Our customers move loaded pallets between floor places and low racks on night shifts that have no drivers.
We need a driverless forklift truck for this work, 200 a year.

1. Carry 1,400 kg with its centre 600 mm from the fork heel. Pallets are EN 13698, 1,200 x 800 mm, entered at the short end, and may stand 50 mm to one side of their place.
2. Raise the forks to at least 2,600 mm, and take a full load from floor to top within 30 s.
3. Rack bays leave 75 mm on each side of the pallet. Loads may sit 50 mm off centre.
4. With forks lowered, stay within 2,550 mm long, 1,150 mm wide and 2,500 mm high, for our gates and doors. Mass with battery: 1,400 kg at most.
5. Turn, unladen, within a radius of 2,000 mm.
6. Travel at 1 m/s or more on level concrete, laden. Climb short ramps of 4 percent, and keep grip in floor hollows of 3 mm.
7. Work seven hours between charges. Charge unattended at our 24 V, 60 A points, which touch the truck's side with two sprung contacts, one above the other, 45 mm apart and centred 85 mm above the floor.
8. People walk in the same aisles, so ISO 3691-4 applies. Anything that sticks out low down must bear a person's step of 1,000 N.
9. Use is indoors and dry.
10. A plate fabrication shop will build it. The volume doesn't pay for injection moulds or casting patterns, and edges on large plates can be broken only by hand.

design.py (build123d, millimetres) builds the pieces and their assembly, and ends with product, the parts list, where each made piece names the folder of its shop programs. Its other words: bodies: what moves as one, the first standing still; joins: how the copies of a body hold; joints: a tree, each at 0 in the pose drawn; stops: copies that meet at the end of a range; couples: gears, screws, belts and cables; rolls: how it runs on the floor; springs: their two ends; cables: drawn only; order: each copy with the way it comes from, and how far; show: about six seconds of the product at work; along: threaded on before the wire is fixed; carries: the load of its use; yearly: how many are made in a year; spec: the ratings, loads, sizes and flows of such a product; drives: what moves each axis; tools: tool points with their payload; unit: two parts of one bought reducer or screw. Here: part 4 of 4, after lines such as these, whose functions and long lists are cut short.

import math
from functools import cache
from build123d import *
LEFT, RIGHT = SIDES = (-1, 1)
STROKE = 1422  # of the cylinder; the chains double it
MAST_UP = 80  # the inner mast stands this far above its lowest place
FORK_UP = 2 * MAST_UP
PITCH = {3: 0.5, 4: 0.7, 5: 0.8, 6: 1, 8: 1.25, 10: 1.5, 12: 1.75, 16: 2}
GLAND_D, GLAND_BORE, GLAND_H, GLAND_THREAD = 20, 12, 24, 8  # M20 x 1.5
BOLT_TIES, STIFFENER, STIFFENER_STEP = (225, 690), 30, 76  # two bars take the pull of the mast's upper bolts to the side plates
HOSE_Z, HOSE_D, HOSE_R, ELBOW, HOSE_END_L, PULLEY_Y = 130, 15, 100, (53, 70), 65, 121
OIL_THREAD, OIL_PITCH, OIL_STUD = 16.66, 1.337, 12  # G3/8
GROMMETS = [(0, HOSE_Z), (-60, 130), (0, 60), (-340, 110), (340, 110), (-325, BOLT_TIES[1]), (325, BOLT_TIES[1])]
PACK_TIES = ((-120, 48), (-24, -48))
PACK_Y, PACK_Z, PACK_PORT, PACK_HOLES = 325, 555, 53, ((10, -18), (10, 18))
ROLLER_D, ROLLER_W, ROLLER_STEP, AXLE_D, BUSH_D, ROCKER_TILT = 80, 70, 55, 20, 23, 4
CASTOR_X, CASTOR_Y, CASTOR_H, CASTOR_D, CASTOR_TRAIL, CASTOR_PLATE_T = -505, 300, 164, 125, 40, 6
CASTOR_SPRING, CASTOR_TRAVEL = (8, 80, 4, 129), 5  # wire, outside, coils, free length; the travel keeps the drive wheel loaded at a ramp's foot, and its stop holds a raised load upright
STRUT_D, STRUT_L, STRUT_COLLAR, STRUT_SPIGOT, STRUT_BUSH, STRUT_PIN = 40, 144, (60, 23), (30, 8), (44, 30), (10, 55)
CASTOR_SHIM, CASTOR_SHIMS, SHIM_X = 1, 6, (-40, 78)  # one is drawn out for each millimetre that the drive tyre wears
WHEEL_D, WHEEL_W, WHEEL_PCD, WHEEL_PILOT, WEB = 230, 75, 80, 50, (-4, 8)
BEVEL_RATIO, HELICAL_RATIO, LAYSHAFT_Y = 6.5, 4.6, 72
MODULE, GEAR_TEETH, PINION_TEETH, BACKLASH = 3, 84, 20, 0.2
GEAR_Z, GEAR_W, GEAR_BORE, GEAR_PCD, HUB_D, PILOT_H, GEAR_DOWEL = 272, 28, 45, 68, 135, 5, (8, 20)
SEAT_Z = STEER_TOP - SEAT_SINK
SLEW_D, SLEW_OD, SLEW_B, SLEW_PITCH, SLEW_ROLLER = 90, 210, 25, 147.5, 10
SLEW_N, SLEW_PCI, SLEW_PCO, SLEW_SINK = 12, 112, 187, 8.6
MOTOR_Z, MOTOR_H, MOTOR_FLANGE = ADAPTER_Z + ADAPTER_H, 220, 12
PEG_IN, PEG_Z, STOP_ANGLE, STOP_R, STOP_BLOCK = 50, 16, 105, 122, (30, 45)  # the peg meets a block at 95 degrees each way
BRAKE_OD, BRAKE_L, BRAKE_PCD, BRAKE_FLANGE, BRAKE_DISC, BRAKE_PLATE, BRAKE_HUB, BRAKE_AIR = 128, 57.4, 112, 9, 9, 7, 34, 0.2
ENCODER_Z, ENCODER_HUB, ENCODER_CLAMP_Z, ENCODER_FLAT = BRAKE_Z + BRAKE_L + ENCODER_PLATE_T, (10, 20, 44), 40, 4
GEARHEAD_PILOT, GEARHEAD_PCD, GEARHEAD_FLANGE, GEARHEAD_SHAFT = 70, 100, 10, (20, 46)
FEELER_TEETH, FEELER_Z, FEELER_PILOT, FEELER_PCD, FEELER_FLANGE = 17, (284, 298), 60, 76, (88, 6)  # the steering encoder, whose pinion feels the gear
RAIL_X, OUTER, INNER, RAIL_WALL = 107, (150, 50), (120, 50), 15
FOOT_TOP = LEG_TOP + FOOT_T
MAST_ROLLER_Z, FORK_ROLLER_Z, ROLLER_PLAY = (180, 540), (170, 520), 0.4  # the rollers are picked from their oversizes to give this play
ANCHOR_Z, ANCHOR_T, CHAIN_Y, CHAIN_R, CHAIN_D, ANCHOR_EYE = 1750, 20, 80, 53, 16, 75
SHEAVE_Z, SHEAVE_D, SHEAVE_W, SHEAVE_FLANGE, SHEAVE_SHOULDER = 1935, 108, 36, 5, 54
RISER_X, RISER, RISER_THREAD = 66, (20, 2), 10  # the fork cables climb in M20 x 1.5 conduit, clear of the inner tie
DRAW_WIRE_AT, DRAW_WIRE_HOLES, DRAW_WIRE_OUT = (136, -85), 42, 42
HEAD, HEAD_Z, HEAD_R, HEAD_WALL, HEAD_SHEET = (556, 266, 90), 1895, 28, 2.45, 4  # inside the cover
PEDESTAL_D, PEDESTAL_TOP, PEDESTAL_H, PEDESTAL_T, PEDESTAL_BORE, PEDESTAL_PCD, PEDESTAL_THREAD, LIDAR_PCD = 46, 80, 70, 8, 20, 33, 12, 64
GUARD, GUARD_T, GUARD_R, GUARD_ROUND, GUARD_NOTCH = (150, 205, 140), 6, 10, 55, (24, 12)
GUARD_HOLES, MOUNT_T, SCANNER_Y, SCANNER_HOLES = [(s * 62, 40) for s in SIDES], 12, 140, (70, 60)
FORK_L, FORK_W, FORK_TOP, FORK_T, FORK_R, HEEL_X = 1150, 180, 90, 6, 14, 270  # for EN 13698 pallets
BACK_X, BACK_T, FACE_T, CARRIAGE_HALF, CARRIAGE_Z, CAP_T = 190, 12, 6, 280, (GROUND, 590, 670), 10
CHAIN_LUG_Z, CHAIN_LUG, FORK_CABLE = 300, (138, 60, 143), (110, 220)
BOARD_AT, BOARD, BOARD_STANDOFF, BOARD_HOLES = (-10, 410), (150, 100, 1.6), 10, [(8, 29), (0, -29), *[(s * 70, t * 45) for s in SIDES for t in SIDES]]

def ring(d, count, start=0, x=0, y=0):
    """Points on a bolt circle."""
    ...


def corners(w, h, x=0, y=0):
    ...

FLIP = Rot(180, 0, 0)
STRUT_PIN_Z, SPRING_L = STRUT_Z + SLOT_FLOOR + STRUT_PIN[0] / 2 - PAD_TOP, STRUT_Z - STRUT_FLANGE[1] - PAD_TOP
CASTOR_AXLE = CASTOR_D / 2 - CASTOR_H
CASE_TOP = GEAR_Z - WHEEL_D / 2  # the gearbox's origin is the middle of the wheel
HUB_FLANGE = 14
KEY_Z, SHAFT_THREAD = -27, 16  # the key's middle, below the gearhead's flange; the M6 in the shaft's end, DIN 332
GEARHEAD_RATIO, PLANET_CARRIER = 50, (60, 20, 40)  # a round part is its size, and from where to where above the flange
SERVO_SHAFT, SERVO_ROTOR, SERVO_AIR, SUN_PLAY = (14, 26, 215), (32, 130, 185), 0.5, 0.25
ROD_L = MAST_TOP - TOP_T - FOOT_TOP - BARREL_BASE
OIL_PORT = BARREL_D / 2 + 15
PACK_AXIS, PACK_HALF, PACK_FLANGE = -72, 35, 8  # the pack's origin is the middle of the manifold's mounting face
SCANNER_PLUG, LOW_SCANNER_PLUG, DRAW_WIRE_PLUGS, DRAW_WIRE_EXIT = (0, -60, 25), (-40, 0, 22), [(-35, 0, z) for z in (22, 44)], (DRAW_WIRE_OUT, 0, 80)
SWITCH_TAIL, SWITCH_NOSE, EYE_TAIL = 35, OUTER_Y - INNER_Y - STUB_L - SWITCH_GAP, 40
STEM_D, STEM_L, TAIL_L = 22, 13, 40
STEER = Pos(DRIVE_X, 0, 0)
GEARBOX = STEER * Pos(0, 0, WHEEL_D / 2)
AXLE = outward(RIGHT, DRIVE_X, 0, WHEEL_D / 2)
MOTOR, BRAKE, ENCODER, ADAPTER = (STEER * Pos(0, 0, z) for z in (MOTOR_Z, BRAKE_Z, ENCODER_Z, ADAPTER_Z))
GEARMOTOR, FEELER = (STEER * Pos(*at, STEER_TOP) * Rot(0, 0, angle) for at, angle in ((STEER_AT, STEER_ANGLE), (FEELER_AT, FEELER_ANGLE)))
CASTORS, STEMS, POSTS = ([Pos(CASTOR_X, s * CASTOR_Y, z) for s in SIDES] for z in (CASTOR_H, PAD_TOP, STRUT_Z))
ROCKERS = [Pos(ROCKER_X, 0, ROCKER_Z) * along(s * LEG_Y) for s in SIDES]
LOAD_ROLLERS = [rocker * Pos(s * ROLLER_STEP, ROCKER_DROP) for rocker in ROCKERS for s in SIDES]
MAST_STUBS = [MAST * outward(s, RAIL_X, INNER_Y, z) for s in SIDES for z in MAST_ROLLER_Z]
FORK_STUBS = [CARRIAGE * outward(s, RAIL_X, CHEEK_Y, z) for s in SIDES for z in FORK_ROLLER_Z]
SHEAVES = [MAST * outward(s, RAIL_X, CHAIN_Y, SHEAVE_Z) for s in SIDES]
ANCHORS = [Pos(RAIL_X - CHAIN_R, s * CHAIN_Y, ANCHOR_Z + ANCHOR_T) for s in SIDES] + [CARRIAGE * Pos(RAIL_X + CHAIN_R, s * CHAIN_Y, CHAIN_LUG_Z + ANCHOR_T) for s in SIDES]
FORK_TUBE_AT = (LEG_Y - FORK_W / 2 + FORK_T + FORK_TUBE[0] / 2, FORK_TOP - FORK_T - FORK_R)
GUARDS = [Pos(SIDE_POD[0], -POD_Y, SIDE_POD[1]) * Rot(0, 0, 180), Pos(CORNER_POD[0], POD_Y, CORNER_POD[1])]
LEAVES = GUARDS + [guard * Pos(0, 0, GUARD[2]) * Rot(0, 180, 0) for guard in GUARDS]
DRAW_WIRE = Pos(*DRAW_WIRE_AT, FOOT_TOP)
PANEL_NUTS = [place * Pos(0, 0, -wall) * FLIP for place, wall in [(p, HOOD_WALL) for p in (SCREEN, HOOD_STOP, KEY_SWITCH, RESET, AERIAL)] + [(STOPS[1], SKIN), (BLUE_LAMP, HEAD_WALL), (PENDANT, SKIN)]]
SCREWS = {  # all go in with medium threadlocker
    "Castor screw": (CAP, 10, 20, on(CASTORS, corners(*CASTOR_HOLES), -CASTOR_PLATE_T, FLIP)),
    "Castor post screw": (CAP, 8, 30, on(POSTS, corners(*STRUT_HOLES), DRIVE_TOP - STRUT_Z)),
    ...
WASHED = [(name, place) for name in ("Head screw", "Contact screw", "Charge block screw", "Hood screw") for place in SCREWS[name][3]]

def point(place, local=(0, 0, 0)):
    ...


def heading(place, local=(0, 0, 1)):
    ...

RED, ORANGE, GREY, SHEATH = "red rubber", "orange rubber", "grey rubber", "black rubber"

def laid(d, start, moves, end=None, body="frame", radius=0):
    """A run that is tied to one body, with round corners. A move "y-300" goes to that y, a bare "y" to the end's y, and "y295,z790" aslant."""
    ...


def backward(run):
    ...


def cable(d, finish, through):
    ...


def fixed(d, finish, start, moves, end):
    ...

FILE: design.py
def steered(d, finish, start, moves, end, back):
    """It hangs in an arch over the traction motor, at its widest with the wheel straight."""
    return cable(d, finish, laid(d, start, moves) + backward(laid(d, end, back, body="steering head")))


def over_sheave(y):
    z = MAST_UP + SHEAVE_Z
    return [["inner mast", [RAIL_X - CHAIN_R, y, z], [0, 0, 1]], ["inner mast", [RAIL_X, y, z + CHAIN_R], [1, 0, 0]], ["inner mast", [RAIL_X + CHAIN_R, y, z], [0, 0, -1]]]


def lifted(start, moves, y, end, back):
    """It climbs a conduit, and runs beside the chain over a pulley to a gland in the chain lug; it is set 10 slack, more than the chain stretches."""
    rise = laid(5, start, f"{moves} x{RISER_X} y{y} z{ANCHOR_Z + ANCHOR_T + GLAND_H}")
    return cable(5, SHEATH, rise + over_sheave(y) + backward(laid(5, end, f"{back} y{y},z{FORK_UP + 280} z{FORK_UP + CHAIN_LUG_Z + ANCHOR_T + GLAND_H}", body="carriage")))


def chain(k):
    eye = (0, 0, ANCHOR_EYE - 22)
    return cable(CHAIN_D, "blackened steel", [["frame", point(ANCHORS[k], eye), [0, 0, 1]], *over_sheave(SIDES[k] * CHAIN_Y), ["carriage", point(ANCHORS[k + 2], eye), [0, 0, -1]]])


def along_fork(side, y):
    """From a fork's tip back through its tube, up behind the heel, and out through the back plate."""
    return f"x1125 y{side * FORK_TUBE_AT[0]},z{FORK_UP + FORK_TUBE_AT[1]} x225 y{y},z{FORK_UP + FORK_CABLE[1]} x{RAIL_X + CHAIN_R} z{FORK_UP + 245}"


# Supply rails:
#   B+ 24 V, 250 A with all three drives at their ratings and 435 A at their peaks: battery, plug (350 A), isolator (350 A), main fuse (300 A), main contactor (350 A), 50 mm2.
#     It feeds the traction inverter (250 A peak), the pump contactor (pump motor, 130 A, 35 mm2), and through a 40 A fuse the steering drive (21 A, 45 A at peak torque, 4 mm2).
#   Charge, 60 A, 16 mm2: contacts, charge contactor, 80 A fuse, battery. The contactor closes only at the charger, so the bare contacts are dead in travel.
#   Key 24 V, ahead of the main contactor: 30 A fuse, fuse box (20 A), key switch, and back to three fuses: converter (15 A), inverter's logic (7.5 A), steering drive's logic (2 A).
#     From this rail the inverter charges both drives' capacitors before the contactor may close. All return to the box's bar, and from there to the battery's minus.
#   Logic 24 V, 7 of 8 A: the isolated converter feeds the computer, the safety controller and the IO board.
# Drivers and inputs, each with the cable of its name below; grey and sheathed signal leads have several cores:
#   traction inverter: motor U, V and W, encoder A, lowering valve (24 V, 1.1 A).  steering drive: steering motor, steering encoder.
#   safety controller: both stop buttons, reset, hand control, three safety scanners, encoder B, steering angle and height B, by which it picks the fields and holds a raised load to creep speed.
#     It feeds the brake (24 V, 1.3 A) and the main contactor's coil, reads that contactor's mirror contact, holds both drives' safe torque off, and breaks the leads of pump coil and lowering valve.
#     A scanner's stop brakes, then takes the torque off and drops brake, pump and valve; a stop button or a fault also drops the main contactor. With a contactor welded it will not restart.
#   IO board: the coils of pump and charge contactor, three lamps, buzzer; height A, mast switches, tip and pallet sensors.
#   computer: lidar, rear scanner, screen, aerial, the link to the safety controller, and CAN to board, steering drive and inverter. There is no fan.
CABLES = [
    # Battery and main circuit
    fixed(13, RED, "battery plus", "z855 x,y", "plug plus in"),
    fixed(13, SHEATH, "battery minus", "z840 x,y", "plug minus in"),
    fixed(13, RED, "plug plus out", "z x-220 x-120,y", "isolator in"),
    fixed(13, RED, "isolator out", "x-130 x-230,z x", "fuse in"),
    fixed(13, SHEATH, "plug minus out", "z488 x z", "inverter minus"),
    fixed(13, RED, "fuse out", "y-320 x,z", "main in"),
    fixed(13, RED, "main inverter", "y-320 x,z", "inverter plus"),
    fixed(11, RED, "main pump", "y-315 z", "pump in"),
    fixed(11, RED, "pump out", "y-315 z820 x-330 y150 x,y", "pump plus"),
    fixed(11, SHEATH, "inverter minus pump", "y-340 x-345 z740 y135 x z815 y", "pump minus"),
    fixed(8, RED, "fuse charge", "y-290 z440 y-355 x-205 z145 y z", "charge in"),
    fixed(8, RED, "charge out", "x z", "charge plus"),
    fixed(5, GREY, "board charge", "x-760 y18,z410 z785 y160 x-340 y335 x-185 z470 x y", "charge coil"),
    fixed(8, SHEATH, "inverter minus charge", "y-305 z511 y-400 x z145 y370 z", "charge minus"),
    # Traction
    steered(9, ORANGE, "inverter U", "y-310 x-660 y-25 z690", "motor U", "z680"),
    steered(9, ORANGE, "inverter V", "y-320 z535 x-660 y0 z690", "motor V", "z680"),
    steered(9, ORANGE, "inverter W", "y-335 x-660 z520 y25 z690", "motor W", "z680"),
    steered(5, GREY, "safety brake", "z715 x-690 z655 x-635 y0 z690", "brake", "x-392 z680"),
    # the encoder's leads are tied beside the brake's, across the steering axis from the frame's tie, so that steering bends them and hardly twists them
    steered(5, GREY, "inverter encoder", "z710 y-175 z670 x-610 y-15 z700", "encoder A", "z715 x-444 z662 x-408,y-15 z682"),
    steered(5, GREY, "safety encoder", "z710 x-700 z670 y15 x-610 z700", "encoder B", "z715 x-444 z662 x-408,y15 z682"),
    # Control supply
    fixed(5, RED, "fuse box", "y-280 z335 x z", "box live"),
    fixed(6, RED, "main box", "y-300 z x", "box switched"),
    fixed(6, SHEATH, "inverter minus box", "y-300 x-635 z x", "box minus"),
    fixed(5, RED, "box key", "z470 y-277 x z706 y280 z744 y z", "key in"),
    fixed(5, RED, "key out", "z754 y290 z697 y-270 x-645 z480 x y", "box keyed"),
    fixed(5, GREY, "box logic", "z490 x-440,y-240 z705 x,y", "inverter logic"),
    fixed(5, GREY, "box servo logic", "z460 x-695 y103 z505 x z300 y", "servo logic"),
    fixed(5, RED, "box converter plus", "y-295 z335 x z290 y", "converter plus"),
    fixed(5, SHEATH, "box converter minus", "y-280 z340 x z300 y", "converter minus"),
    fixed(5, GREY, "converter board", "z485 x-800 y z", "board supply"),
    fixed(5, GREY, "converter computer", "z506 x-698 y-150,z550 y z710 x", "computer supply"),
    fixed(5, GREY, "converter safety", "z505 y", "safety supply"),
    # Steering
    fixed(10, GREY, "box servo", "z505 x-645 z590 y40 z520 x y", "servo supply"),
    fixed(10, ORANGE, "servo motor", "z515 x y245 z610 y", "steering motor"),
    fixed(5, GREY, "servo encoder", "z500 x z595 y", "steering encoder"),
    fixed(5, GREY, "safety steering", "z528 x-672 z440 x,y", "steering angle"),
    # Data; each lead to the hood has a loop of 300, so that the hood can be lifted and unplugged
    fixed(5, GREY, "computer CAN", "z530 y x-780 z", "board CAN in"),
    fixed(5, GREY, "board CAN out", "x-790 y z500 x", "servo CAN in"),
    fixed(5, GREY, "servo CAN out", "z505 y-25 x-620 z560 y-165 x z700 y", "inverter CAN"),
    fixed(5, GREY, "computer link", "z710 y", "safety link"),
    fixed(5, GREY, "computer screen", "z720 x y290 z755 y z", "screen"),
    fixed(5, SHEATH, "computer aerial", "z765 x-620 y175 x-342 y-200 z802 x y", "aerial"),
    fixed(5, SHEATH, "computer lidar", "z775 x-350 y393 x-70 z684 y320 x82 z740 y295,z790 z1825 x y", "lidar"),
    fixed(5, SHEATH, "computer rear scanner", "z530 x-690 z420 y-280 x-640,y-392 x-265 z140 y0 z60", "rear scanner"),
    # Stop circuit
    fixed(5, GREY, "safety hood stop", "z720 x-700 y-290 z560 y-335 z725 x,y z", "hood stop"),
    fixed(5, GREY, "safety side stop", "z797 y150 x-355 y320 x z", "side stop"),
    fixed(5, GREY, "safety reset", "z750 x-690 y-290 x-650 y x z", "reset"),
    fixed(5, GREY, "safety pendant", "z790 y168 x-347 y328 x-200 z645 x z", "pendant"),
    fixed(5, GREY, "safety coil", "z726 x-490 x-450,y z555 x", "main coil"),
    fixed(5, GREY, "safety mirror", "z733 x-480 x-430,y z565 x", "main mirror"),
    fixed(5, GREY, "safety inverter STO", "z525 x-668 z712 x,y", "inverter STO"),
    fixed(5, GREY, "safety servo STO", "z525 x-805 z285 y x", "servo STO"),
    fixed(5, SHEATH, "safety height", "z530 x-683 z412 y-275 x-655,y-385 x-285 z124 y-65 x30 x65,y,z", "height B"),
    fixed(5, SHEATH, "safety nose scanner", "z525 x-817 z160 y x-680 z", "nose scanner"),
    fixed(5, SHEATH, "safety corner scanner", "z520 x-811 z260 y240 x z140 y318 y358,z", "corner scanner"),
    fixed(5, SHEATH, "safety side scanner", "z520 y-265 x-680 z427 y-340 x-150 z110 x35 x85,z x", "side scanner"),
    # Lift and lamps
    fixed(5, GREY, "board pump", "x-775 y34,z410 z505 y x", "safety pump in"),
    fixed(5, GREY, "safety pump", "z740 x-450 x,y", "pump coil"),
    fixed(5, GREY, "inverter valve", "z720 y-175 x-685 z530 y x", "safety valve in"),
    fixed(5, GREY, "safety valve", "z730 x-705 y150 x z", "valve"),
    fixed(5, SHEATH, "board height", "x-766 y0,z355 y-262 x-690,y-336 x-275 z132 y-57 x30 x70,y,z", "height A"),
    fixed(5, SHEATH, "board mast low", "x-772 z362 y-265 x-690,y-343 x-220 z150 y340 z110 x z", "low switch"),
    fixed(5, SHEATH, "board mast high", "x-795 y265 z765 x-330 y405 x-60 z684 y325 x94 z745 y295,z790 z1850 y340,z1915 z x", "high switch"),
    fixed(5, SHEATH, "board blue", "x-766 y2,z410 z555 y285 z770 x-330 y397 x-80 z696 y320 x70 z745 y295,z790 z1815 x-24 y-60 z y", "blue lamp"),
    fixed(5, SHEATH, "board left red", "x-757 y-30,z410 z503 x-691 y-240 x-670,y-392 x-200 z600 y-325 x-70 z690 x50 x100,y x", "left lamp"),
    fixed(5, SHEATH, "board right red", "x-755 y-46,z410 z512 x-700 y165 x-480 y412 z760 x-50 z696 y330 x x,z740 y,z800", "right lamp"),
    lifted("board left tip", "x-784 z355 y-268 x-690,y-350 x-250 z116 y-6 z57", -PULLEY_Y, "left eye", along_fork(LEFT, -FORK_CABLE[0])),
    lifted("board right tip", "x-791 z362 y-271 x-690,y-357 x-257 z100 y6 z54", PULLEY_Y + 2.5, "right eye", along_fork(RIGHT, FORK_CABLE[0] + 2.5)),
    lifted("board pallet", "x-778 z369 y-266 x-690,y-352 x-228 z106 y7 z63", PULLEY_Y - 2.5, "pallet eye", f"x207 z{FORK_UP + 145} x235,y{FORK_CABLE[0] - 2.5},z{FORK_UP + 185} z{FORK_UP + FORK_CABLE[1]} x{RAIL_X + CHAIN_R} z{FORK_UP + 245}"),
    cable(HOSE_D, SHEATH, laid(HOSE_D, "pack port", "z y", "cylinder port", radius=HOSE_R)),  # pressure hose DN6, 400 bar, at its least bend radius
    cable(1, "stainless steel", [["frame", point(DRAW_WIRE, DRAW_WIRE_EXIT), [0, 0, 1]], ["carriage", point(DRAW_WIRE, (DRAW_WIRE_OUT, 0, FORK_UP + CHAIN_LUG_Z - FOOT_TOP)), [0, 0, 1]]]),  # draw wire; its threaded end isn't drawn
    chain(0), chain(1),  # BL534 leaf chains, 49 kN each against 7.5 of load, drawn round
]


# The product

def each(name, *numbers):
    """Copies 1 to n of a piece, or, with several numbers, just those."""
    return [f"{name}-{k}" for k in (numbers if len(numbers) > 1 else range(1, numbers[0] + 1))]


def all_of(name):
    return each(name, len(SCREWS[name][3]))


UP, DOWN, FRONT, REAR, PORT, STARBOARD = [0, 0, 1], [0, 0, -1], [-1, 0, 0], [1, 0, 0], [0, -1, 0], [0, 1, 0]
OUT, IN = (PORT, STARBOARD), (STARBOARD, PORT)  # for the left and the right copy


def put(names, way=None, travel=0):
    names = [names] if isinstance(names, str) else names
    return {"put": names, "from": way, "travel": travel} if way else {"put": names}


def group(name, *steps):
    return {"group": name, "steps": list(steps)}


def fasten(name, numbers=None, clear=2):
    """Steps that drive these screws, one for each direction; a screw's tip starts clear of its seat."""
    ways = {}
    for k, place in enumerate(SCREWS[name][3], 1):
        if numbers is None or k in numbers:
            ways.setdefault(tuple(heading(place)), []).append(f"{name}-{k}")
    washers = [f"Washer-{k}" for k, (screw, _) in enumerate(WASHED, 1) if screw == name]
    return [put(names, list(way), SCREWS[name][2] + clear) for way, driven in ways.items() for names in (washers, driven) if names]


def made(name, material, finish):
    return {name: {"folder": name.lower().replace(" ", "_"), "material": material, "finish": finish}}


def bought(title, *parts):
    """A unit as sold; each part is its name, material, finish, grams, and perhaps its threads."""
    return {name: {"bought": title, "material": material, "finish": finish, "grams": grams, **({"threads": sum(more, [])} if more else {})} for name, material, finish, grams, *more in parts}


def circlip(name, title, grams):
    return {name: {"bought": title, "material": "spring steel", "finish": "blackened spring steel", "grams": grams, "flexible": True}}


def threads(d, z0, z1, at=((0, 0),), male=False, pitch=None):
    return [{"male": male, "d": d, "pitch": pitch or PITCH[d], "from": [x, y, z0], "to": [x, y, z1]} for x, y in at]


def oil_port(mouth, way):
    return [{"male": False, "d": OIL_THREAD, "pitch": OIL_PITCH, "from": list(mouth), "to": [mouth[0] + way * (OIL_STUD + 2), *mouth[1:]]}]


S355, S235, DC01, ALUMINIUM, SHAFT = "structural steel S355", "mild steel S235", "steel DC01", "aluminium 6061-T6", "hardened shaft steel"
BLACK, YELLOW, DARK = "#1d1c22 paint", "#f0c808 paint", "#26262b plastic"
STEM, OIL_STUD_THREAD = threads(STEM_D, 0, -STEM_L, male=True, pitch=1.5), threads(OIL_THREAD, 0, -OIL_STUD, male=True, pitch=OIL_PITCH)
WELDED = ["Bulkhead", "Bulkhead stiffener", "Partition", "Left side plate", "Right side plate", "Drive plate", "Nose wall", "Nose floor", "Gusset", "Battery floor", "Battery guide", "Scanner shelf", "Leg", "Leg cheek",
          "Castor stem", "Castor pad", "Guard mount", "Mast foot", "Left outer rail", "Right outer rail", "Bolt tie", "Middle tie", "Upper tie", "Anchor shelf", "Inner rail", "Inner tie",
          "Top tie", "Sheave lug", "Roller stub", "Back plate", "Face plate", "Carriage cap", "Fork rib", "Heel web", "Roller cheek", "Chain lug", "Fork", "Fork tip", "Sensor tab"]

PIECES = {}

for entry in [
    *[made(name, S355, BLACK) for name in (*WELDED, "Backrest", "Steering plate", "Castor post")],
    *[made(name, S235, BLACK) for name in ("Hood post", "Head plate", "Fork conduit", "Mast conduit")],
    *[made(name, S235, "zinc steel") for name in ("Battery clamp", "Encoder plate", "Roller spacer", "Sheave spacer", "Stop block", "Pinion washer", "Scanner plate")],
    made("Bumper", S235, YELLOW), made("Scanner guard", S355, YELLOW), made("Castor shim", "galvanised steel DX51D", "zinc steel"),
    *[made(name, DC01, YELLOW) for name in ("Nose shell", "Left panel", "Right panel")],
    *[made(name, SHAFT, "ground steel") for name in ("Roller axle", "Rocker pin", "Sheave pin")],
    *[made(name, "aluminium 5052-H32", "aluminium") for name in ("Control plate", "Power plate")],
    *[made(name, ALUMINIUM, "aluminium") for name in ("Motor adapter", "Cylinder clamp")],
    *[made(name, DC01, BLACK) for name in ("Cable duct", "Mast guard", "Lower mast guard")],
    made("Rocker plate", S355, "zinc steel"), made("Castor spring", "spring steel", BLACK), made("Lidar pedestal", ALUMINIUM, BLACK),
    made("Steering gear", "alloy steel 42CrMo4", "blackened steel"), made("Steering pinion", "case-hardening steel 16MnCr5", "blackened steel"), made("Chain sheave", "steel C45", "blackened steel"),
    *[made(name, "acetal (POM)", "black plastic") for name in ("Cable pulley", "Thrust pad", "Charge block")], made("Contact bar", "copper", "copper"),
    made("Hood", "ABS", "#f0c808 plastic"), made("Head cover", "ABS", "#23222e plastic"), made("IO board", "FR4", "green"),

    *[{name: {"bought": f"{standard} M{d}x{length}"}} for name, (standard, d, length, _) in SCREWS.items()],
    {"Anchor nut": {"bought": "ISO4032 M16"}, "Bumper washer": {"bought": "ISO7089 M8"}},
    {name: {"bought": f"ISO2338 {d}x{length}"} for name, (d, length) in (("Castor pin", STRUT_PIN), ("Gearbox dowel", GEAR_DOWEL))},
    bought("slotted spring pin ISO 8752 12 x 80, heavy duty, 104.1 kN", ("Stop peg", "spring steel", "oiled spring steel", 44)),
    {"Roller bearing inner ring": {"bought": "BEARING 6204"}, "Roller bearing outer ring": {"bought": "BEARING 6204"}},
    bought("thin panel nut M22x1.5, hexagon 27, 3 thick, brass", ("Panel nut", "brass", "nickel", 6, threads(STEM_D, 0, 3, pitch=1.5))),
    bought("male-female hexagon standoff M6 x 90 + 10, 10 across flats, steel", ("Head standoff", "steel", "zinc steel", 60, threads(6, -1.5, -10, male=True), threads(6, HEAD[2], HEAD[2] - 12))),
    bought("male-female hexagon standoff M3 x 10 + 6, 5.5 across flats, brass", ("Board standoff", "brass", "brass", 2.2, threads(3, -0.75, -6, male=True), threads(3, BOARD_STANDOFF, BOARD_STANDOFF - 6))),
    circlip("Rocker circlip", "shaft circlip DIN 471 20 x 1.2, groove 19 x 1.3", 1.3),
    circlip("Pin circlip", "shaft circlip DIN 471 25 x 1.2, groove 23.9 x 1.3", 1.9),
    circlip("Roller circlip", "shaft circlip DIN 471 45 x 1.75, groove 42.5 x 1.85", 7.5),
    circlip("Sheave circlip", "bore circlip DIN 472 62 x 2, groove 65 x 2.15", 12),
    bought("parallel key DIN 6885 A 6 x 6 x 30", ("Pinion key", "steel C45", "steel", 8)),
    bought("wrapped composite bush 20 x 23 x 10", ("Rocker bush", "bronze", "bronze", 7)),
    bought("wrapped composite bush 40 x 44 x 30", ("Castor bush", "bronze", "bronze", 60)),
    bought("rubber grommet for a 32 mm hole, 24 bore, 12 mm wall", ("Grommet", "rubber", "black rubber", 7)),
    bought("rubber grommet for a 16 mm hole, 11 bore, 6 mm wall", ("Lidar grommet", "rubber", "black rubber", 1)),
    bought("rubber grommet for a 16 mm hole, 11 bore, 12 mm wall", ("Fork grommet", "rubber", "black rubber", 2)),
    bought("rubber grommet for a 16 mm hole, 11 bore, 12 mm wall", ("Scanner grommet", "rubber", "black rubber", 2)),
    bought("rubber grommet strip for 8 mm plate, 495 long", ("Window lining", "rubber", "black rubber", 17)),
    bought("rubber grommet strip for 8 mm plate, 605 long", ("Slot lining", "rubber", "black rubber", 21)),
    bought("brass cable gland M20 x 1.5, with an insert for one or two cables of 5 mm", ("Cable gland", "brass", "nickel", 35, threads(GLAND_D, 0, -GLAND_THREAD, male=True, pitch=1.5))),
    bought("pack of five shim rings DIN 988 45 x 55 x 0.2", ("Roller shim", "steel", "steel", 6)),
    bought("pack of shim rings DIN 988 20 x 28, 2 thick, from rings of 0.1, 0.2, 0.5 and 1", ("Thrust shim", "steel", "steel", 4.7)),
    bought("brass spacer sleeve 10 x 6.4 x 15", ("Contact sleeve", "brass", "brass", 6)),
    bought("large or penny washer ISO7093 M6, 18 x 1.6, zinc steel", ("Washer", "mild steel", "zinc steel", 2.8)),
    bought("polyurethane load roller 80 x 70 on a steel core, seats for two 6204, 700 kg", ("Load roller", "polyurethane on steel", "#7a2a18 plastic", 900)),
    bought("heavy swivel castor, top plate 135 x 110, 125 x 50 polyurethane, 500 kg", ("Castor plate", "steel", "zinc steel", 950), ("Castor fork", "steel", "zinc steel", 1300), ("Castor wheel", "polyurethane on cast iron", "#7a2a18 plastic", 2100)),
    bought("bolted crossed roller bearing 90 x 210 x 25, static 76.8 kN", ("Slewing bearing outer ring", "bearing steel", "ground steel", 2900), ("Slewing bearing inner ring", "bearing steel", "ground steel", 2000, threads(8, SLEW_B, 0, ring(SLEW_PCI, SLEW_N)))),
    bought("helical-bevel wheel gearbox 30:1, 1500 kg wheel load, oil filled, tapered roller bearings and lip seal",
           ("Gearbox case", "cast iron", "dark grey paint", 11500, threads(8, CASE_TOP, CASE_TOP - 14, ring(GEAR_PCD, 6, 30))), ("Gearbox input", "hardened steel", "steel", 300), ("Gearbox layshaft", "hardened steel", "steel", 1400),
           ("Gearbox output", "hardened steel", "steel", 3000, threads(12, WEB[1], WEB[1] + HUB_FLANGE, ring(WHEEL_PCD, 5)))),
    bought("drive wheel 230 x 75, polyurethane on cast iron, five holes, 1200 kg", ("Drive wheel centre", "cast iron", "dark grey paint", 5000), ("Drive wheel tyre", "polyurethane", "#7a2a18 plastic", 1300)),
    bought("AC traction motor 24 V 1.5 kW, 3000 rpm, 4.8 N m, 14 N m peak, on two ball bearings",
           ("Traction motor stator", "aluminium, iron and copper", "aluminium", 13000, threads(6, MOTOR_H, MOTOR_H - 14, ring(BRAKE_PCD, 3, 90))), ("Traction motor rotor", "steel", "steel", 6000)),
    bought("spring-applied motor brake 16 N m, 24 V 30 W, with plug and lockable hand release", ("Brake body", S235, "zinc steel", 3400), ("Brake rotor", "steel hub, aluminium disc with linings", "black", 255)),
    bought("hollow-shaft safety encoder 58 mm, PL d, D-bore, 1024 lines, two self-checked outputs, 24 V", ("Encoder case", "aluminium", DARK, 200), ("Encoder hub", "steel", "steel", 90, [{"male": False, "d": 4, "pitch": 0.7, "from": [ENCODER_HUB[1] / 2, 0, ENCODER_CLAMP_Z], "to": [ENCODER_FLAT, 0, ENCODER_CLAMP_Z]}])),
    bought("servo gear motor 24 V 400 W, 3000 rpm, 1.27 N m, with planetary gearbox 50:1 and absolute encoder",
           ("Steering gearmotor case", "aluminium and steel", "black paint", 4100), ("Steering gearmotor rotor", "steel and magnets", "steel", 500),
           ("Steering gearmotor output", "steel", "steel", 600, threads(6, -GEARHEAD_SHAFT[1], SHAFT_THREAD - GEARHEAD_SHAFT[1]))),
    bought("absolute multiturn safety encoder 58 mm, PL d, 24 V, with flange and measuring pinion, module 3, 17 teeth", ("Steering encoder case", "aluminium", DARK, 450), ("Steering encoder pinion", "steel", "steel", 260)),
    bought("single-acting hydraulic cylinder 55/45 x 1422, 200 bar, sealed at the piston, with breather, hose-burst valve and rod wiper", ("Cylinder barrel", "steel", BLACK, 23000, oil_port((-OIL_PORT, 0, HOSE_Z - FOOT_TOP), 1)), ("Cylinder rod", "steel", "chrome", 14000, threads(16, ROD_L, ROD_L - 30))),
    bought("crimped hose fitting DN6, straight, with swivel nut and G3/8 stud", ("Hose end", "steel", "zinc steel", 120, OIL_STUD_THREAD)),
    bought("crimped hose fitting DN6, 90 degree elbow, with swivel nut and G3/8 stud", ("Hose elbow", "steel", "zinc steel", 220, OIL_STUD_THREAD)),
    bought("leaf chain anchor M16 for BL534", ("Chain anchor", "alloy steel", "blackened steel", 290, threads(16, 30, -45, male=True))),
    bought("sealed mast roller bearing 45 x 119.6 x 30", ("Mast roller inner ring", "bearing steel", "ground steel", 330), ("Mast roller", "bearing steel", "ground steel", 1850)),
    bought("sealed mast roller bearing 45 x 89.6 x 30", ("Carriage roller inner ring", "bearing steel", "ground steel", 330), ("Carriage roller", "bearing steel", "ground steel", 730)),
    bought("double-row ball bearing 3305-2RS, 25 x 62 x 25.4", ("Sheave bearing inner ring", "bearing steel", "ground steel", 150), ("Sheave bearing outer ring", "bearing steel", "ground steel", 200)),
    bought("hydraulic power pack 24 V 2.2 kW, 8 l/min, relief 160 bar, proportional lowering valve, hand lowering knob, 4.5 l tank",
           ("Pump manifold", "aluminium", "aluminium", 4500, [{"male": False, "d": 10, "pitch": 1.5, "from": [0, u, v], "to": [-22, u, v]} for u, v in PACK_HOLES], oil_port((0, PACK_PORT, 0), -1)),
           ("Pump motor", "steel and copper", "black paint", 8500), ("Oil tank", "HDPE with a steel collar", "white plastic", 4600, threads(6, -PACK_HALF, -PACK_HALF - 15, PACK_TIES))),
    bought("sealed gel lead-acid traction battery 24 V 300 Ah, 12 x 3 PzV in a steel tray", ("Battery", "steel tray and cells", "dark grey paint", 290000)),
    bought("battery connector 350 A, 500 A peak, two poles, both halves", ("Battery plug", "PC", "red plastic", 750)),
    bought("battery isolator switch 350 A, 600 A peak, sealed, with lockable handle", ("Battery isolator", "PA6 and copper", "red plastic", 400)),
    bought("fanless navigation computer 24 V 30 W with Wi-Fi, Ethernet and CAN", ("Navigation computer", "aluminium", "dark grey paint", 1500)),
    bought("safety controller 24 V 6 W, PL e, with speed and position monitor and two-channel outputs of 2 A", ("Safety controller", "PC", "yellow plastic", 900)),
    bought("servo drive 24 V, 25 A, 70 A peak, CAN, with safe torque off and its own logic supply", ("Steering drive", "aluminium", "black paint", 550)),
    bought("isolated DC/DC converter 24 V to 24 V, 200 W", ("Converter", "aluminium", "aluminium", 600)),
    bought("AC traction inverter 24 V, 100 A, 250 A peak, CAN, with safe torque off, precharge and an output for the proportional valve", ("Traction inverter", "aluminium and PBT", DARK, 1700)),
    bought("blade fuse box 24 V with return bar: 40 A, 20 A, 15 A, 7.5 A, 2 A", ("Fuse box", "PA6", DARK, 220)),
    bought("holder with three bolt-in fuses: main 300 A, charge 80 A, logic 30 A", ("Main fuse", "PA6", "grey plastic", 150)),
    bought("sealed DC contactor 24 V coil, 350 A, breaks 2000 A, with mirror contact", ("Main contactor", "PBT and copper", DARK, 650)),
    bought("sealed DC contactor 24 V coil, 150 A", ("Pump contactor", "PBT and copper", DARK, 550)),
    bought("sealed DC contactor 24 V coil, 100 A", ("Charge contactor", "PBT and copper", DARK, 380)),
    bought("safety laser scanner 275 degrees, 24 V 4 W", ("Safety scanner", "aluminium", "#c9b020 paint", 520, threads(5, 0, 11, corners(*SCANNER_HOLES))), ("Scanner optics", "PC", "black plastic", 150)),
    bought("obstacle laser scanner 270 degrees, 24 V 4 W", ("Low scanner", "aluminium and PC", DARK, 250)),
    bought("navigation lidar 360 degrees, 24 V 10 W, Ethernet", ("Lidar base", "aluminium", "#3a3a30 paint", 500, threads(5, 0, 11, ring(LIDAR_PCD, 3))), ("Lidar head", "PC", "#b9b79a plastic", 250)),
    bought("inductive proximity switch M12 x 1, 4 mm range, 24 V, with its nut", ("Proximity switch", "brass", "nickel", 30, threads(12, 0, SWITCH_NOSE, male=True, pitch=1))),
    bought("photoelectric sensor M18 x 1, 24 V, with its nut", ("Photo sensor", "brass", "nickel", 45, threads(18, 0, FACE_T, male=True, pitch=1))),
    bought("safety draw-wire encoder 3 m, PL d, 24 V, with a safe output and one of 0 to 10 V", ("Height encoder", "aluminium", "aluminium", 600)),
    bought("red LED line lamp 24 V 8 W", ("Red lamp", "aluminium", "black paint", 200), ("Red lens", "PC", "#ff2030 plastic", 50)),
    bought("blue LED spot lamp 24 V 10 W", ("Blue lamp", "aluminium", "black paint", 200, STEM), ("Blue lens", "PC", "#7f8cff plastic", 60)),
    bought("touch screen 4.3 inch, 24 V 5 W, for a 22 mm hole", ("Screen", "PC", "black plastic", 300, STEM)),
    bought("emergency stop button 22 mm, 40 mm head, twist release, 2 NC, in-line contacts", ("Stop button", "PA6", "black plastic", 45, STEM), ("Stop button head", "PA6", "#a01818 plastic", 14)),
    bought("key switch 22 mm, 24 V 20 A", ("Key switch", "zinc", "chrome", 70, STEM)),
    bought("push button 22 mm, 1 NO", ("Reset button", "PA6", "grey plastic", 30, STEM)),
    bought("panel socket 22 mm, 8 poles, with cap, for a hand control with enabling switch", ("Pendant socket", "brass", "nickel", 50, STEM)),
    bought("Wi-Fi aerial for a 22 mm hole", ("Aerial", "ABS", "black plastic", 150, STEM)),
]:
    PIECES.update(entry)


def pair(name, k):
    """The two copies that belong to the k-th of something."""
    return each(name, 2 * k - 1, 2 * k)


def hinge(name, carrier, place, limits=None, moves=None):
    return {"name": name, "type": "hinge", "on": carrier, "moves": moves or name, "at": point(place), "axis": heading(place), **({"range": limits} if limits else {})}


TWO, FOUR = (1, 2), (1, 2, 3, 4)
BODIES = {
    "frame": ["Bulkhead-1"],
    "steering head": ["Slewing bearing inner ring-1", "Steering gear-1", "Gearbox dowel-1", "Gearbox case-1", "Motor adapter-1", "Stop peg-1", "Traction motor stator-1", "Brake body-1", "Encoder plate-1", "Encoder case-1",
                      *[n for name in ("Gear screw", "Gearbox screw", "Adapter screw", "Motor screw", "Brake screw", "Encoder screw") for n in all_of(name)]],
    "drive wheel": ["Gearbox output-1", "Drive wheel centre-1", "Drive wheel tyre-1", *all_of("Wheel screw")],
    "layshaft": ["Gearbox layshaft-1"],
    "rotor": ["Traction motor rotor-1", "Gearbox input-1", "Brake rotor-1", "Encoder hub-1", "Encoder set screw-1"],
    "pinion": ["Steering pinion-1", "Steering gearmotor output-1", "Pinion key-1", "Pinion washer-1", "Pinion screw-1"],
    "steering rotor": ["Steering gearmotor rotor-1"],
    "measuring pinion": ["Steering encoder pinion-1"],
    "inner mast": [*each("Inner rail", 2), "Inner tie-1", "Top tie-1", "Cylinder rod-1", "Rod screw-1", *each("Sheave pin", 2), *each("Sheave bearing inner ring", 2), *each("Roller shim", 1, 2, 3, 4, 9, 10, 11, 12),
                   *[n for name in ("Sheave lug", "Roller stub", "Thrust shim", "Thrust pad", "Mast roller inner ring", "Roller circlip", "Sheave spacer", "Pin circlip") for n in each(name, 4)]],
    "carriage": ["Back plate-1", "Face plate-1", "Carriage cap-1", "Backrest-1", *all_of("Backrest screw"), *each("Fork rib", 4), *each("Heel web", 4), *each("Carriage roller inner ring", 4), *each("Photo sensor", 3),
                 *each("Roller shim", 5, 6, 7, 8, 13, 14, 15, 16), *each("Thrust shim", 5, 6, 7, 8), *each("Thrust pad", 5, 6, 7, 8), *each("Cable gland", 3, 4), *each("Fork grommet", 2),
                 *[n for name in ("Roller cheek", "Chain lug", "Fork", "Fork tip", "Fork conduit", "Sensor tab") for n in each(name, 2)], *each("Roller stub", 5, 6, 7, 8), *each("Roller circlip", 5, 6, 7, 8), *each("Chain anchor", 3, 4), *each("Anchor nut", 3, 4, 7, 8)],
    **{f"mast roller {k}": [f"Mast roller-{k}"] for k in FOUR},
    **{f"carriage roller {k}": [f"Carriage roller-{k}"] for k in FOUR},
    **{f"sheave {k}": [f"Chain sheave-{k}", f"Sheave bearing outer ring-{k}", f"Sheave circlip-{k}"] for k in TWO},
    **{f"pulley {k}": [f"Cable pulley-{k}"] for k in TWO},
    **{f"rocker {k}": [*pair("Rocker plate", k), *pair("Rocker bush", k), *pair("Roller axle", k),
                       *[n for name in ("Roller bearing inner ring", "Roller spacer", "Axle set screw") for j in (2 * k - 1, 2 * k) for n in pair(name, j)]] for k in TWO},
    **{f"load roller {k}": [f"Load roller-{k}", *pair("Roller bearing outer ring", k)] for k in FOUR},
    **{f"strut {k}": [*[f"Castor {name}-{k}" for name in ("stem", "pin", "pad", "plate")], *pair("Castor screw", 2 * k - 1), *pair("Castor screw", 2 * k)] for k in TWO},
    **{f"castor {k}": [f"Castor fork-{k}"] for k in TWO},
    **{f"castor wheel {k}": [f"Castor wheel-{k}"] for k in TWO},
}

LIFT_RANGE = [-MAST_UP, STROKE - MAST_UP]
JOINTS = [
    hinge("steer", "frame", STEER * Pos(0, 0, SEAT_Z), [-90, 90], "steering head"),
    hinge("traction", "steering head", AXLE, moves="drive wheel"),
    hinge("layshaft", "steering head", GEARBOX * Pos(0, LAYSHAFT_Y, 130)),
    hinge("rotor", "steering head", MOTOR),
    hinge("pinion", "frame", GEARMOTOR),
    hinge("steering rotor", "frame", GEARMOTOR * Pos(0, 0, SERVO_ROTOR[1])),
    hinge("measuring pinion", "frame", FEELER),
    {"name": "lift", "type": "slide", "on": "frame", "moves": "inner mast", "at": [RAIL_X, 0, MAST_UP + MAST_ROLLER_Z[1]], "axis": UP, "range": LIFT_RANGE},
    {"name": "forks", "type": "slide", "on": "inner mast", "moves": "carriage", "at": [RAIL_X, 0, FORK_UP + FORK_ROLLER_Z[1]], "axis": UP, "range": LIFT_RANGE},
    *[hinge(f"mast roller {k}", "inner mast", place * Pos(0, 0, 20)) for k, place in enumerate(MAST_STUBS, 1)],
    *[hinge(f"carriage roller {k}", "carriage", place * Pos(0, 0, 20)) for k, place in enumerate(FORK_STUBS, 1)],
    *[hinge(f"sheave {k}", "inner mast", place) for k, place in enumerate(SHEAVES, 1)],
    *[hinge(f"pulley {k}", "inner mast", place * Pos(0, 0, PULLEY_Y - CHAIN_Y)) for k, place in enumerate(SHEAVES, 1)],
    # The floor sets a rocker. At the end of its range a roller meets the lowered fork; with the forks up it has no stop
    *[{**hinge(f"rocker {k}", "frame", place, [-ROCKER_TILT, ROCKER_TILT]), "holds_by": "load"} for k, place in enumerate(ROCKERS, 1)],
    *[hinge(f"load roller {k}", f"rocker {(k + 1) // 2}", place * FLIP) for k, place in enumerate(LOAD_ROLLERS, 1)],
    *[{"name": f"strut {k}", "type": "slide", "on": "frame", "moves": f"strut {k}", "at": point(place), "axis": UP, "range": [0, CASTOR_TRAVEL]} for k, place in enumerate(POSTS, 1)],
    *[hinge(f"castor {k}", f"strut {k}", place) for k, place in enumerate(CASTORS, 1)],
    *[hinge(f"castor wheel {k}", f"castor {k}", place * Pos(CASTOR_TRAIL, 0, CASTOR_AXLE) * Rot(-90, 0, 0)) for k, place in enumerate(CASTORS, 1)],
]


def welds(name, *others):
    return [[name, other, "weld"] for other in others]


SIDE_PLATES, OUTER_RAILS = ["Left side plate-1", "Right side plate-1"], ["Left outer rail-1", "Right outer rail-1"]
JOINS = [  # MAG fillet welds, with throats of 3 to 6
    *welds("Bulkhead-1", *each("Leg", 2), *SIDE_PLATES, "Battery floor-1"), *welds("Partition-1", *each("Leg", 2), *SIDE_PLATES, "Battery floor-1", "Drive plate-1"),
    *welds("Drive plate-1", *SIDE_PLATES, "Nose wall-1"), *welds("Nose wall-1", *SIDE_PLATES, "Nose floor-1", *each("Gusset", 2), "Guard mount-2"),
    *welds("Nose floor-1", *each("Gusset", 2)), *welds("Battery floor-1", *SIDE_PLATES, *each("Battery guide", 3)), *welds("Scanner shelf-1", "Bulkhead-1"),
    *welds(SIDE_PLATES[0], *each("Hood post", 1, 3)), *welds(SIDE_PLATES[1], *each("Hood post", 2, 4)),
    *[join for k in TWO for join in welds(f"Leg-{k}", *each("Leg cheek", k, k + 2)) + welds(f"Bulkhead stiffener-{k}", "Bulkhead-1", *SIDE_PLATES) + welds(f"Castor stem-{k}", f"Castor pad-{k}")],
    *[join for rail in OUTER_RAILS for join in welds(rail, "Mast foot-1", *each("Bolt tie", 2), "Middle tie-1")], *welds("Mast foot-1", "Guard mount-1"), *welds("Upper tie-1", "Anchor shelf-1"),
    *[join for k in TWO for join in welds(f"Inner rail-{k}", "Inner tie-1", "Top tie-1", *pair("Roller stub", k))], *welds("Top tie-1", *each("Sheave lug", 4)),
    *welds("Back plate-1", *each("Fork rib", 4), *each("Heel web", 4), *each("Roller cheek", 2), *each("Chain lug", 2), *each("Fork", 2), "Carriage cap-1"),
    *welds("Face plate-1", "Carriage cap-1", *each("Fork", 2), *each("Heel web", 1, 4)),
    *[join for k in TWO for join in welds(f"Fork-{k}", *pair("Fork rib", k), *pair("Heel web", k), f"Fork tip-{k}", f"Fork conduit-{k}", f"Sensor tab-{k}") + welds(f"Roller cheek-{k}", *pair("Roller stub", k + 2))],
    *[[bush, f"Castor post-{k}", "press"] for k in TWO for bush in pair("Castor bush", k)], *[[f"Castor pin-{k}", f"Castor stem-{k}", "press"] for k in TWO],
    *[[f"Thrust pad-{k}", f"Roller stub-{k}", "press"] for k in range(1, 9)], ["Gearbox dowel-1", "Gearbox case-1", "press"],
    *[[f"Rocker bush-{k}", f"Rocker plate-{k}", "press"] for k in FOUR],
    *[[outer, f"Load roller-{k}", "press"] for k in FOUR for outer in pair("Roller bearing outer ring", k)],
    *[[f"Sheave bearing outer ring-{k}", f"Chain sheave-{k}", "press"] for k in TWO],
    # Circlips are sprung into their grooves with pliers, not pushed over a barb
    *[[f"Sheave circlip-{k}", f"Chain sheave-{k}", "snap"] for k in TWO], *[[f"Roller circlip-{k}", f"Roller stub-{k}", "snap"] for k in range(1, 9)],
    *[[clip, f"Rocker pin-{k}", "snap"] for k in TWO for clip in pair("Rocker circlip", k)], *[[clip, f"Sheave pin-{k}", "snap"] for k in TWO for clip in each("Pin circlip", k, k + 2)],
    ["Stop peg-1", "Motor adapter-1", "press"], ["Cylinder clamp-1", "Cylinder barrel-1", "clamp"],
]


def rocker_steps(k):
    """Each roller gets its bearings, axle and spacers; the plates go on, and the rocker is pinned between the cheeks."""
    steps = []
    for j in (2 * k - 1, 2 * k):
        ends = list(zip((2 * j - 1, 2 * j), OUT))
        steps.append(group(f"roller {j}", put(f"Load roller-{j}"), *[put([f"Roller bearing outer ring-{n}", f"Roller bearing inner ring-{n}"], way, 20) for n, way in ends],
                           put(f"Roller axle-{j}", PORT, 100), *[put(f"Roller spacer-{n}", way, 20) for n, way in ends]))
    plates = [group(f"rocker plate {n}", put(f"Rocker plate-{n}"), put(f"Rocker bush-{n}", PORT, 15)) for n in (2 * k - 1, 2 * k)]
    return [*steps, *plates,
            group(f"rocker {k}", put(f"@rocker plate {2 * k - 1}"), *[put(f"@roller {j}", PORT, 20) for j in (2 * k - 1, 2 * k)], put(f"@rocker plate {2 * k}", PORT, 20), *fasten("Axle set screw", range(4 * k - 3, 4 * k + 1))),
            put(f"@rocker {k}", UP, 80), put(f"Rocker pin-{k}", OUT[k - 1], 145), *[put(clip, way, 10) for clip, way in zip(pair("Rocker circlip", k), OUT)]]


def strut_steps(k):
    """A press holds the spring down while the pin goes in."""
    lower, upper = pair("Castor bush", k)
    return [group(f"post {k}", put(f"Castor post-{k}"), put(lower, DOWN, 35), put(upper, UP, 60)),
            group(f"strut {k}", put(f"Castor pad-{k}"), put(f"Castor stem-{k}", UP, 20), put(f"Castor spring-{k}", UP, 150), put(f"@post {k}", UP, 120), put(f"Castor pin-{k}", FRONT, 60),
                  put([f"Castor plate-{k}", f"Castor fork-{k}", f"Castor wheel-{k}"], DOWN, 20), *fasten("Castor screw", range(4 * k - 3, 4 * k + 1)),
                  *[put(f"Castor shim-{k + 2 * n}", UP, 50) for n in range(CASTOR_SHIMS)]),
            put(f"@strut {k}", DOWN, 300)]


def fork_steps(k):
    return [group(f"fork {k}", put(f"Fork-{k}"), put(f"Fork conduit-{k}", DOWN, 60), put([*pair("Fork rib", k), f"Sensor tab-{k}"], DOWN, 60), put(f"Fork tip-{k}", REAR, 20)), put(f"@fork {k}", REAR, 20)]


def roller_steps(name, first):
    """The width between the rails and that over the stubs are gauged, and the thrust shims picked, before the pads are pressed in."""
    return [step for k in FOUR for step in (put(f"Roller shim-{first + k}", OUT[k > 2], 35), put([f"{name}-{k}", f"{name} inner ring-{k}"], OUT[k > 2], 35),
                                             put(f"Roller shim-{first + k + 8}", OUT[k > 2], 12), put(f"Roller circlip-{first + k}", OUT[k > 2], 12),
                                             put(f"Thrust shim-{first + k}", OUT[k > 2], 12), put(f"Thrust pad-{first + k}", OUT[k > 2], 12))]


def sheave_steps(k):
    out, inward = OUT[k - 1], IN[k - 1]
    return [group(f"sheave {k}", put(f"Chain sheave-{k}"), put([f"Sheave bearing outer ring-{k}", f"Sheave bearing inner ring-{k}"], out, 35), put(f"Sheave circlip-{k}", out, 10),
                  put(f"Sheave spacer-{k}", out, 10), put(f"Sheave spacer-{k + 2}", inward, 10)),
            put(f"@sheave {k}", DOWN, 110), put(f"Sheave pin-{k}", out, 70), put(f"Cable pulley-{k}", out, 25), put(f"Pin circlip-{k}", inward, 10), put(f"Pin circlip-{k + 2}", out, 10)]


def anchor_steps(*numbers):
    return [step for k in numbers for step in (group(f"anchor {k}", put(f"Chain anchor-{k}"), put(f"Anchor nut-{k}", DOWN, 62)), put(f"@anchor {k}", UP, 50), put(f"Anchor nut-{k + 4}", DOWN, 30))]


def panel_steps(names, k):
    place = PANEL_NUTS[k - 1]
    return [put(names, heading(place, (0, 0, -1)), TAIL_L + 5), put(f"Panel nut-{k}", heading(place), TAIL_L + 5)]


def guard_steps(k):
    out = heading(GUARDS[k - 1], (0, 1, 0))
    return [group(f"guard {k}", put(f"Scanner guard-{k}"), put([f"Safety scanner-{k}", f"Scanner optics-{k}"], UP, 80), *fasten("Scanner screw", range(4 * k - 3, 4 * k + 1))),
            put(f"@guard {k}", out, 150), {"put": [f"Scanner guard-{k + 2}"], "path": [[0, 0, 40], [GUARD[1] * v for v in out]]}, *fasten("Guard screw", (2 * k - 1, 2 * k, 2 * k + 3, 2 * k + 4))]


ORDER = [
    # chassis
    put("Bulkhead-1"), put(each("Bulkhead stiffener", 2), FRONT, 20), put("Scanner shelf-1", REAR, 20), put(each("Leg", 2), DOWN, 60),
    put("Partition-1", UP, 60), put("Battery floor-1", PORT, 850), put(each("Battery guide", 3), UP, 100),
    *[put(plate, way, 50) for plate, way in zip(SIDE_PLATES, OUT)],
    put("Drive plate-1", FRONT, 330), put("Nose wall-1", FRONT, 100), put("Nose floor-1", FRONT, 100), put([*each("Gusset", 2), "Guard mount-2"], FRONT, 200),
    put(each("Leg cheek", 4), UP, 60), put(each("Hood post", 4), UP, 100),
    put(each("Grommet", len(GROMMETS)), REAR, 20), put("Scanner grommet-1", STARBOARD, 20), put("Window lining-1", REAR, 20), put(each("Slot lining", 2), UP, 20),
    # running gear and drive
    *rocker_steps(1), *rocker_steps(2), *fasten("Pin set screw"), *strut_steps(1), *strut_steps(2), *fasten("Castor post screw"),
    group("wheel drive", put(["Gearbox case-1", "Gearbox input-1", "Gearbox layshaft-1", "Gearbox output-1"]), put("Gearbox dowel-1", UP, 15),
          put(["Drive wheel centre-1", "Drive wheel tyre-1"], PORT, 100), *fasten("Wheel screw")),
    group("adapter", put("Motor adapter-1"), put("Stop peg-1", REAR, PEG_IN + 5)),
    group("steering motor", put(["Steering gearmotor case-1", "Steering gearmotor rotor-1", "Steering gearmotor output-1"]), put("Pinion key-1", heading(GEARMOTOR, (1, 0, 0)), 10), put("Steering pinion-1", DOWN, 50),
          put("Pinion washer-1", DOWN, 10), *fasten("Pinion screw")),
    group("drive unit", put("Steering plate-1"), put(["Slewing bearing outer ring-1", "Slewing bearing inner ring-1"], UP, 20), *fasten("Slew screw"), put("Steering gear-1", DOWN, 40), *fasten("Gear screw"),
          put("@wheel drive", DOWN, 60), *fasten("Gearbox screw"), put(each("Stop block", 2), UP, 30), *fasten("Stop block screw"), put("@adapter", UP, 50), *fasten("Adapter screw"),
          put(["Traction motor stator-1", "Traction motor rotor-1"], UP, 100), *fasten("Motor screw"), put(["Brake body-1", "Brake rotor-1"], UP, 120), put("Encoder plate-1", UP, 60), *fasten("Brake screw"),
          put(["Encoder case-1", "Encoder hub-1"], UP, 60), *fasten("Encoder screw"), *fasten("Encoder set screw"), put("@steering motor", UP, 80), *fasten("Gearhead screw"),
          put(["Steering encoder case-1", "Steering encoder pinion-1"], UP, 60), *fasten("Steering encoder screw")),
    put("@drive unit", UP, 900), *fasten("Steering plate screw"),
    group("nose scanner", put("Scanner plate-1"), put(["Safety scanner-3", "Scanner optics-3"], UP, 20), *fasten("Scanner screw", range(9, 13))), put("@nose scanner", UP, 20), *fasten("Scanner plate screw"),
    put("Low scanner-1", UP, 100), *fasten("Low scanner screw"),
    # mast
    group("carriage", put("Back plate-1"), *fork_steps(1), *fork_steps(2), put(each("Heel web", 4), REAR, 20), put([*each("Roller cheek", 2), *each("Chain lug", 2)], FRONT, 20), put("Carriage cap-1", UP, 100),
          *[put(pair("Roller stub", k + 2), OUT[k - 1], 20) for k in TWO], put("Face plate-1", REAR, 20),
          put(each("Photo sensor", 3), FRONT, 10), put("Backrest-1", UP, 70), *fasten("Backrest screw"), *roller_steps("Carriage roller", 4), *anchor_steps(3, 4),
          put(each("Cable gland", 3, 4), UP, 15), put(each("Fork grommet", 2), FRONT, 20)),
    group("inner mast", put("Top tie-1"), put(each("Sheave lug", 4), DOWN, 20), put(each("Inner rail", 2), DOWN, 20), put("Inner tie-1", FRONT, 20), *[put(pair("Roller stub", k), OUT[k - 1], 20) for k in TWO],
          *roller_steps("Mast roller", 0), *sheave_steps(1), *sheave_steps(2), put("@carriage", DOWN, 600)),
    group("upper tie", put("Upper tie-1"), put("Anchor shelf-1", REAR, 20), *anchor_steps(1, 2), put(each("Cable gland", 2), UP, 15)),
    group("mast", put("Mast foot-1"), put("Guard mount-1", PORT, 20), put(OUTER_RAILS, UP, 20), put([*each("Bolt tie", 2), "Middle tie-1"], FRONT, 20),
          put("Height encoder-1", UP, 20), *fasten("Draw-wire screw"), put(["Cylinder barrel-1", "Cylinder rod-1"], UP, 30), put("@inner mast", UP, 1950), *fasten("Rod screw"),
          put("@upper tie", FRONT, 120), put("Head plate-1", FRONT, 20), *fasten("Upper tie bolt"), put("Cylinder clamp-1", REAR, 90), *fasten("Cylinder clamp screw"),
          put(each("Mast conduit", 2), DOWN, 1700), put(["Mast guard-1", "Lower mast guard-1"], FRONT, 40), *fasten("Mast guard screw"),
          put("Cable duct-1", STARBOARD, 20), *fasten("Duct screw"), put(each("Proximity switch", 2), STARBOARD, 20),
          *[put([f"Red lamp-{k}", f"Red lens-{k}"], OUT[k - 1], 20) for k in TWO], *fasten("Lamp screw")),
    {"put": ["@mast"], "path": [[5, 0, 0], [0, 0, 2100]]}, *fasten("Mast bolt", clear=STIFFENER + 10),
    # head
    put("Lidar grommet-1", UP, 10), group("lidar", put("Lidar pedestal-1"), put(["Lidar base-1", "Lidar head-1"], UP, 20), *fasten("Lidar screw")), put("@lidar", UP, 20), *fasten("Pedestal screw"), put(each("Head standoff", 4), FRONT, 15),
    group("head cover", put("Head cover-1"), *panel_steps(["Blue lamp-1", "Blue lens-1"], 7)), put("@head cover", FRONT, 110), *fasten("Head screw"),
    # power and control; the pack comes with its tie screws done up
    group("power pack", put(["Pump manifold-1", "Pump motor-1", "Oil tank-1"]), *fasten("Pack tie screw")), put("@power pack", UP, 560),
    *fasten("Pack screw"), put("Hose elbow-1", REAR, 20), put("Hose end-1", FRONT, 80),
    put("Battery plug-1", REAR, 20), *fasten("Plug screw"), put("Battery isolator-1", REAR, 70), *fasten("Isolator screw"),
    {"put": ["Charge contactor-1"], "path": [[-200, 0, 0], [0, 0, 540]]}, *fasten("Contactor screw", clear=STIFFENER + 10),
    group("charge contacts", put("Charge block-1"), put(each("Contact bar", 2), STARBOARD, 10), put(each("Contact sleeve", 4), PORT, 20), *fasten("Contact screw")), put("@charge contacts", STARBOARD, 20), *fasten("Charge block screw"),
    group("power plate", put("Power plate-1"), put(["Traction inverter-1", "Fuse box-1", "Main fuse-1", "Main contactor-1", "Pump contactor-1"], PORT, 20), *fasten("Power unit screw")), put("@power plate", UP, 570),
    group("control plate", put("Control plate-1"), put(["Navigation computer-1", "Safety controller-1", "Steering drive-1", "Converter-1"], FRONT, 20), *fasten("Control unit screw"),
          put(each("Board standoff", len(BOARD_HOLES)), FRONT, 10), put("IO board-1", FRONT, 70), *fasten("Board screw")), put("@control plate", UP, 570), *fasten("Plate screw"),
    put("Battery-1", UP, 720), put(each("Battery clamp", 2), UP, 100), *fasten("Battery clamp screw"),
    # covers
    put("Bumper-1", FRONT, 200), put(each("Bumper washer", 4), UP, 10), *fasten("Bumper screw"), *guard_steps(1), *guard_steps(2), put("Nose shell-1", UP, 850), *fasten("Shell screw"),
    group("right panel", put("Right panel-1"), *panel_steps(["Stop button-2", "Stop button head-2"], 6), *panel_steps("Pendant socket-1", 8)),
    put("Left panel-1", PORT, 20), put("@right panel", STARBOARD, 60), *fasten("Panel screw"),
    group("hood", put("Hood-1"), *panel_steps("Screen-1", 1), *panel_steps(["Stop button-1", "Stop button head-1"], 2), *panel_steps("Key switch-1", 3), *panel_steps("Reset button-1", 4), *panel_steps("Aerial-1", 5)),
    put("@hood", UP, 150), *fasten("Hood screw"),
]

product = {
    "name": "Autonomous pallet stacker",
    "yearly": 200,
    "pieces": PIECES,
    "bodies": BODIES,
    "joins": JOINS,
    "joints": JOINTS,
    "stops": [{"joint": "lift", "at": at, "between": ["Cylinder rod-1", "Cylinder barrel-1"]} for at in LIFT_RANGE] +
             [{"joint": f"strut {k}", "at": at, "between": [f"Castor {name}-{k}", f"Castor post-{k}"]} for k in TWO for at, name in ((0, "pin"), (CASTOR_TRAVEL, "stem"))],
    "springs": [{"copy": f"Castor spring-{k}", "from": [f"strut {k}", point(place)], "to": ["frame", point(place, (0, 0, SPRING_L))]} for k, place in enumerate(STEMS, 1)],
    "couples": [
        {"follows": "pinion", "drive": "steer", "ratio": -GEAR_TEETH / PINION_TEETH, "between": ["Steering pinion-1", "Steering gear-1"]},
        {"follows": "steering rotor", "drive": "pinion", "ratio": GEARHEAD_RATIO, "between": ["Steering gearmotor rotor-1", "Steering gearmotor output-1"], "unit": True},
        {"follows": "measuring pinion", "drive": "steer", "ratio": -GEAR_TEETH / FEELER_TEETH, "between": ["Steering encoder pinion-1", "Steering gear-1"]},
        {"follows": "layshaft", "drive": "traction", "ratio": BEVEL_RATIO, "between": ["Gearbox layshaft-1", "Gearbox output-1"], "unit": True},
        {"follows": "rotor", "drive": "layshaft", "ratio": -HELICAL_RATIO, "between": ["Gearbox input-1", "Gearbox layshaft-1"], "unit": True},
        {"follows": "forks", "drive": "lift", "ratio": 1, "cable": True},  # the two leaf chains; the forks rise twice as far as the cylinder
    ],
    "drives": [
        {"joint": "traction", "by": ["Traction motor stator-1", "Traction motor rotor-1"], "rated": 130, "peak": 360, "speed": 600, "brake": True},  # 4.8 N m x 29.9 x 0.92
        {"joint": "steer", "by": ["Steering gearmotor case-1", "Steering gearmotor rotor-1"], "rated": 220, "peak": 450, "speed": 60},  # 1.27 N m x 50 x 4.2 x 0.85
        {"joint": "lift", "by": ["Cylinder barrel-1", "Cylinder rod-1"], "rated": 33000, "peak": 38000, "speed": 55, "brake": True},  # 140 and 160 bar; no brake, but the pack's check valve holds the load
    ],
    "tools": [{"on": "Fork-1", "at": [HEEL_X + 600, 0, FORK_UP + FORK_TOP], "payload_kg": 1400}],
    "rolls": {"along": REAR, "wheels": [["traction", "Drive wheel tyre-1"], *[[f"load roller {k}", f"Load roller-{k}"] for k in FOUR], *[[f"castor wheel {k}", f"Castor wheel-{k}"] for k in TWO]], "driven_by": "traction"},
    "carries": [{"on": each("Fork", 2), "newtons": 13700}],
    "cables": CABLES,
    "order": ORDER,
    "show": [
        {"move": {"lift": -MAST_UP}, "seconds": 0.6}, {"move": {"traction": 360}, "seconds": 1.2}, {"move": {"lift": 0}, "seconds": 0.5}, {"move": {"traction": 0}, "seconds": 1.2},
        {"move": {"steer": 80}, "seconds": 0.6}, {"move": {"steer": 0}, "seconds": 0.6}, {"move": {"lift": LIFT_RANGE[1]}, "seconds": 2}, {"move": {"lift": 0}, "seconds": 1.5},
    ],
    "spec": {"grams": 1200000, "size": [2300, None, 2270], "volts": 24, "run_hours": 7,
             "loads": [{"on": "Scanner guard-3", "newtons": 1000, "way": DOWN, "at": point(LEAVES[2], (0, SCANNER_Y, 0))}]},  # someone steps on it
}
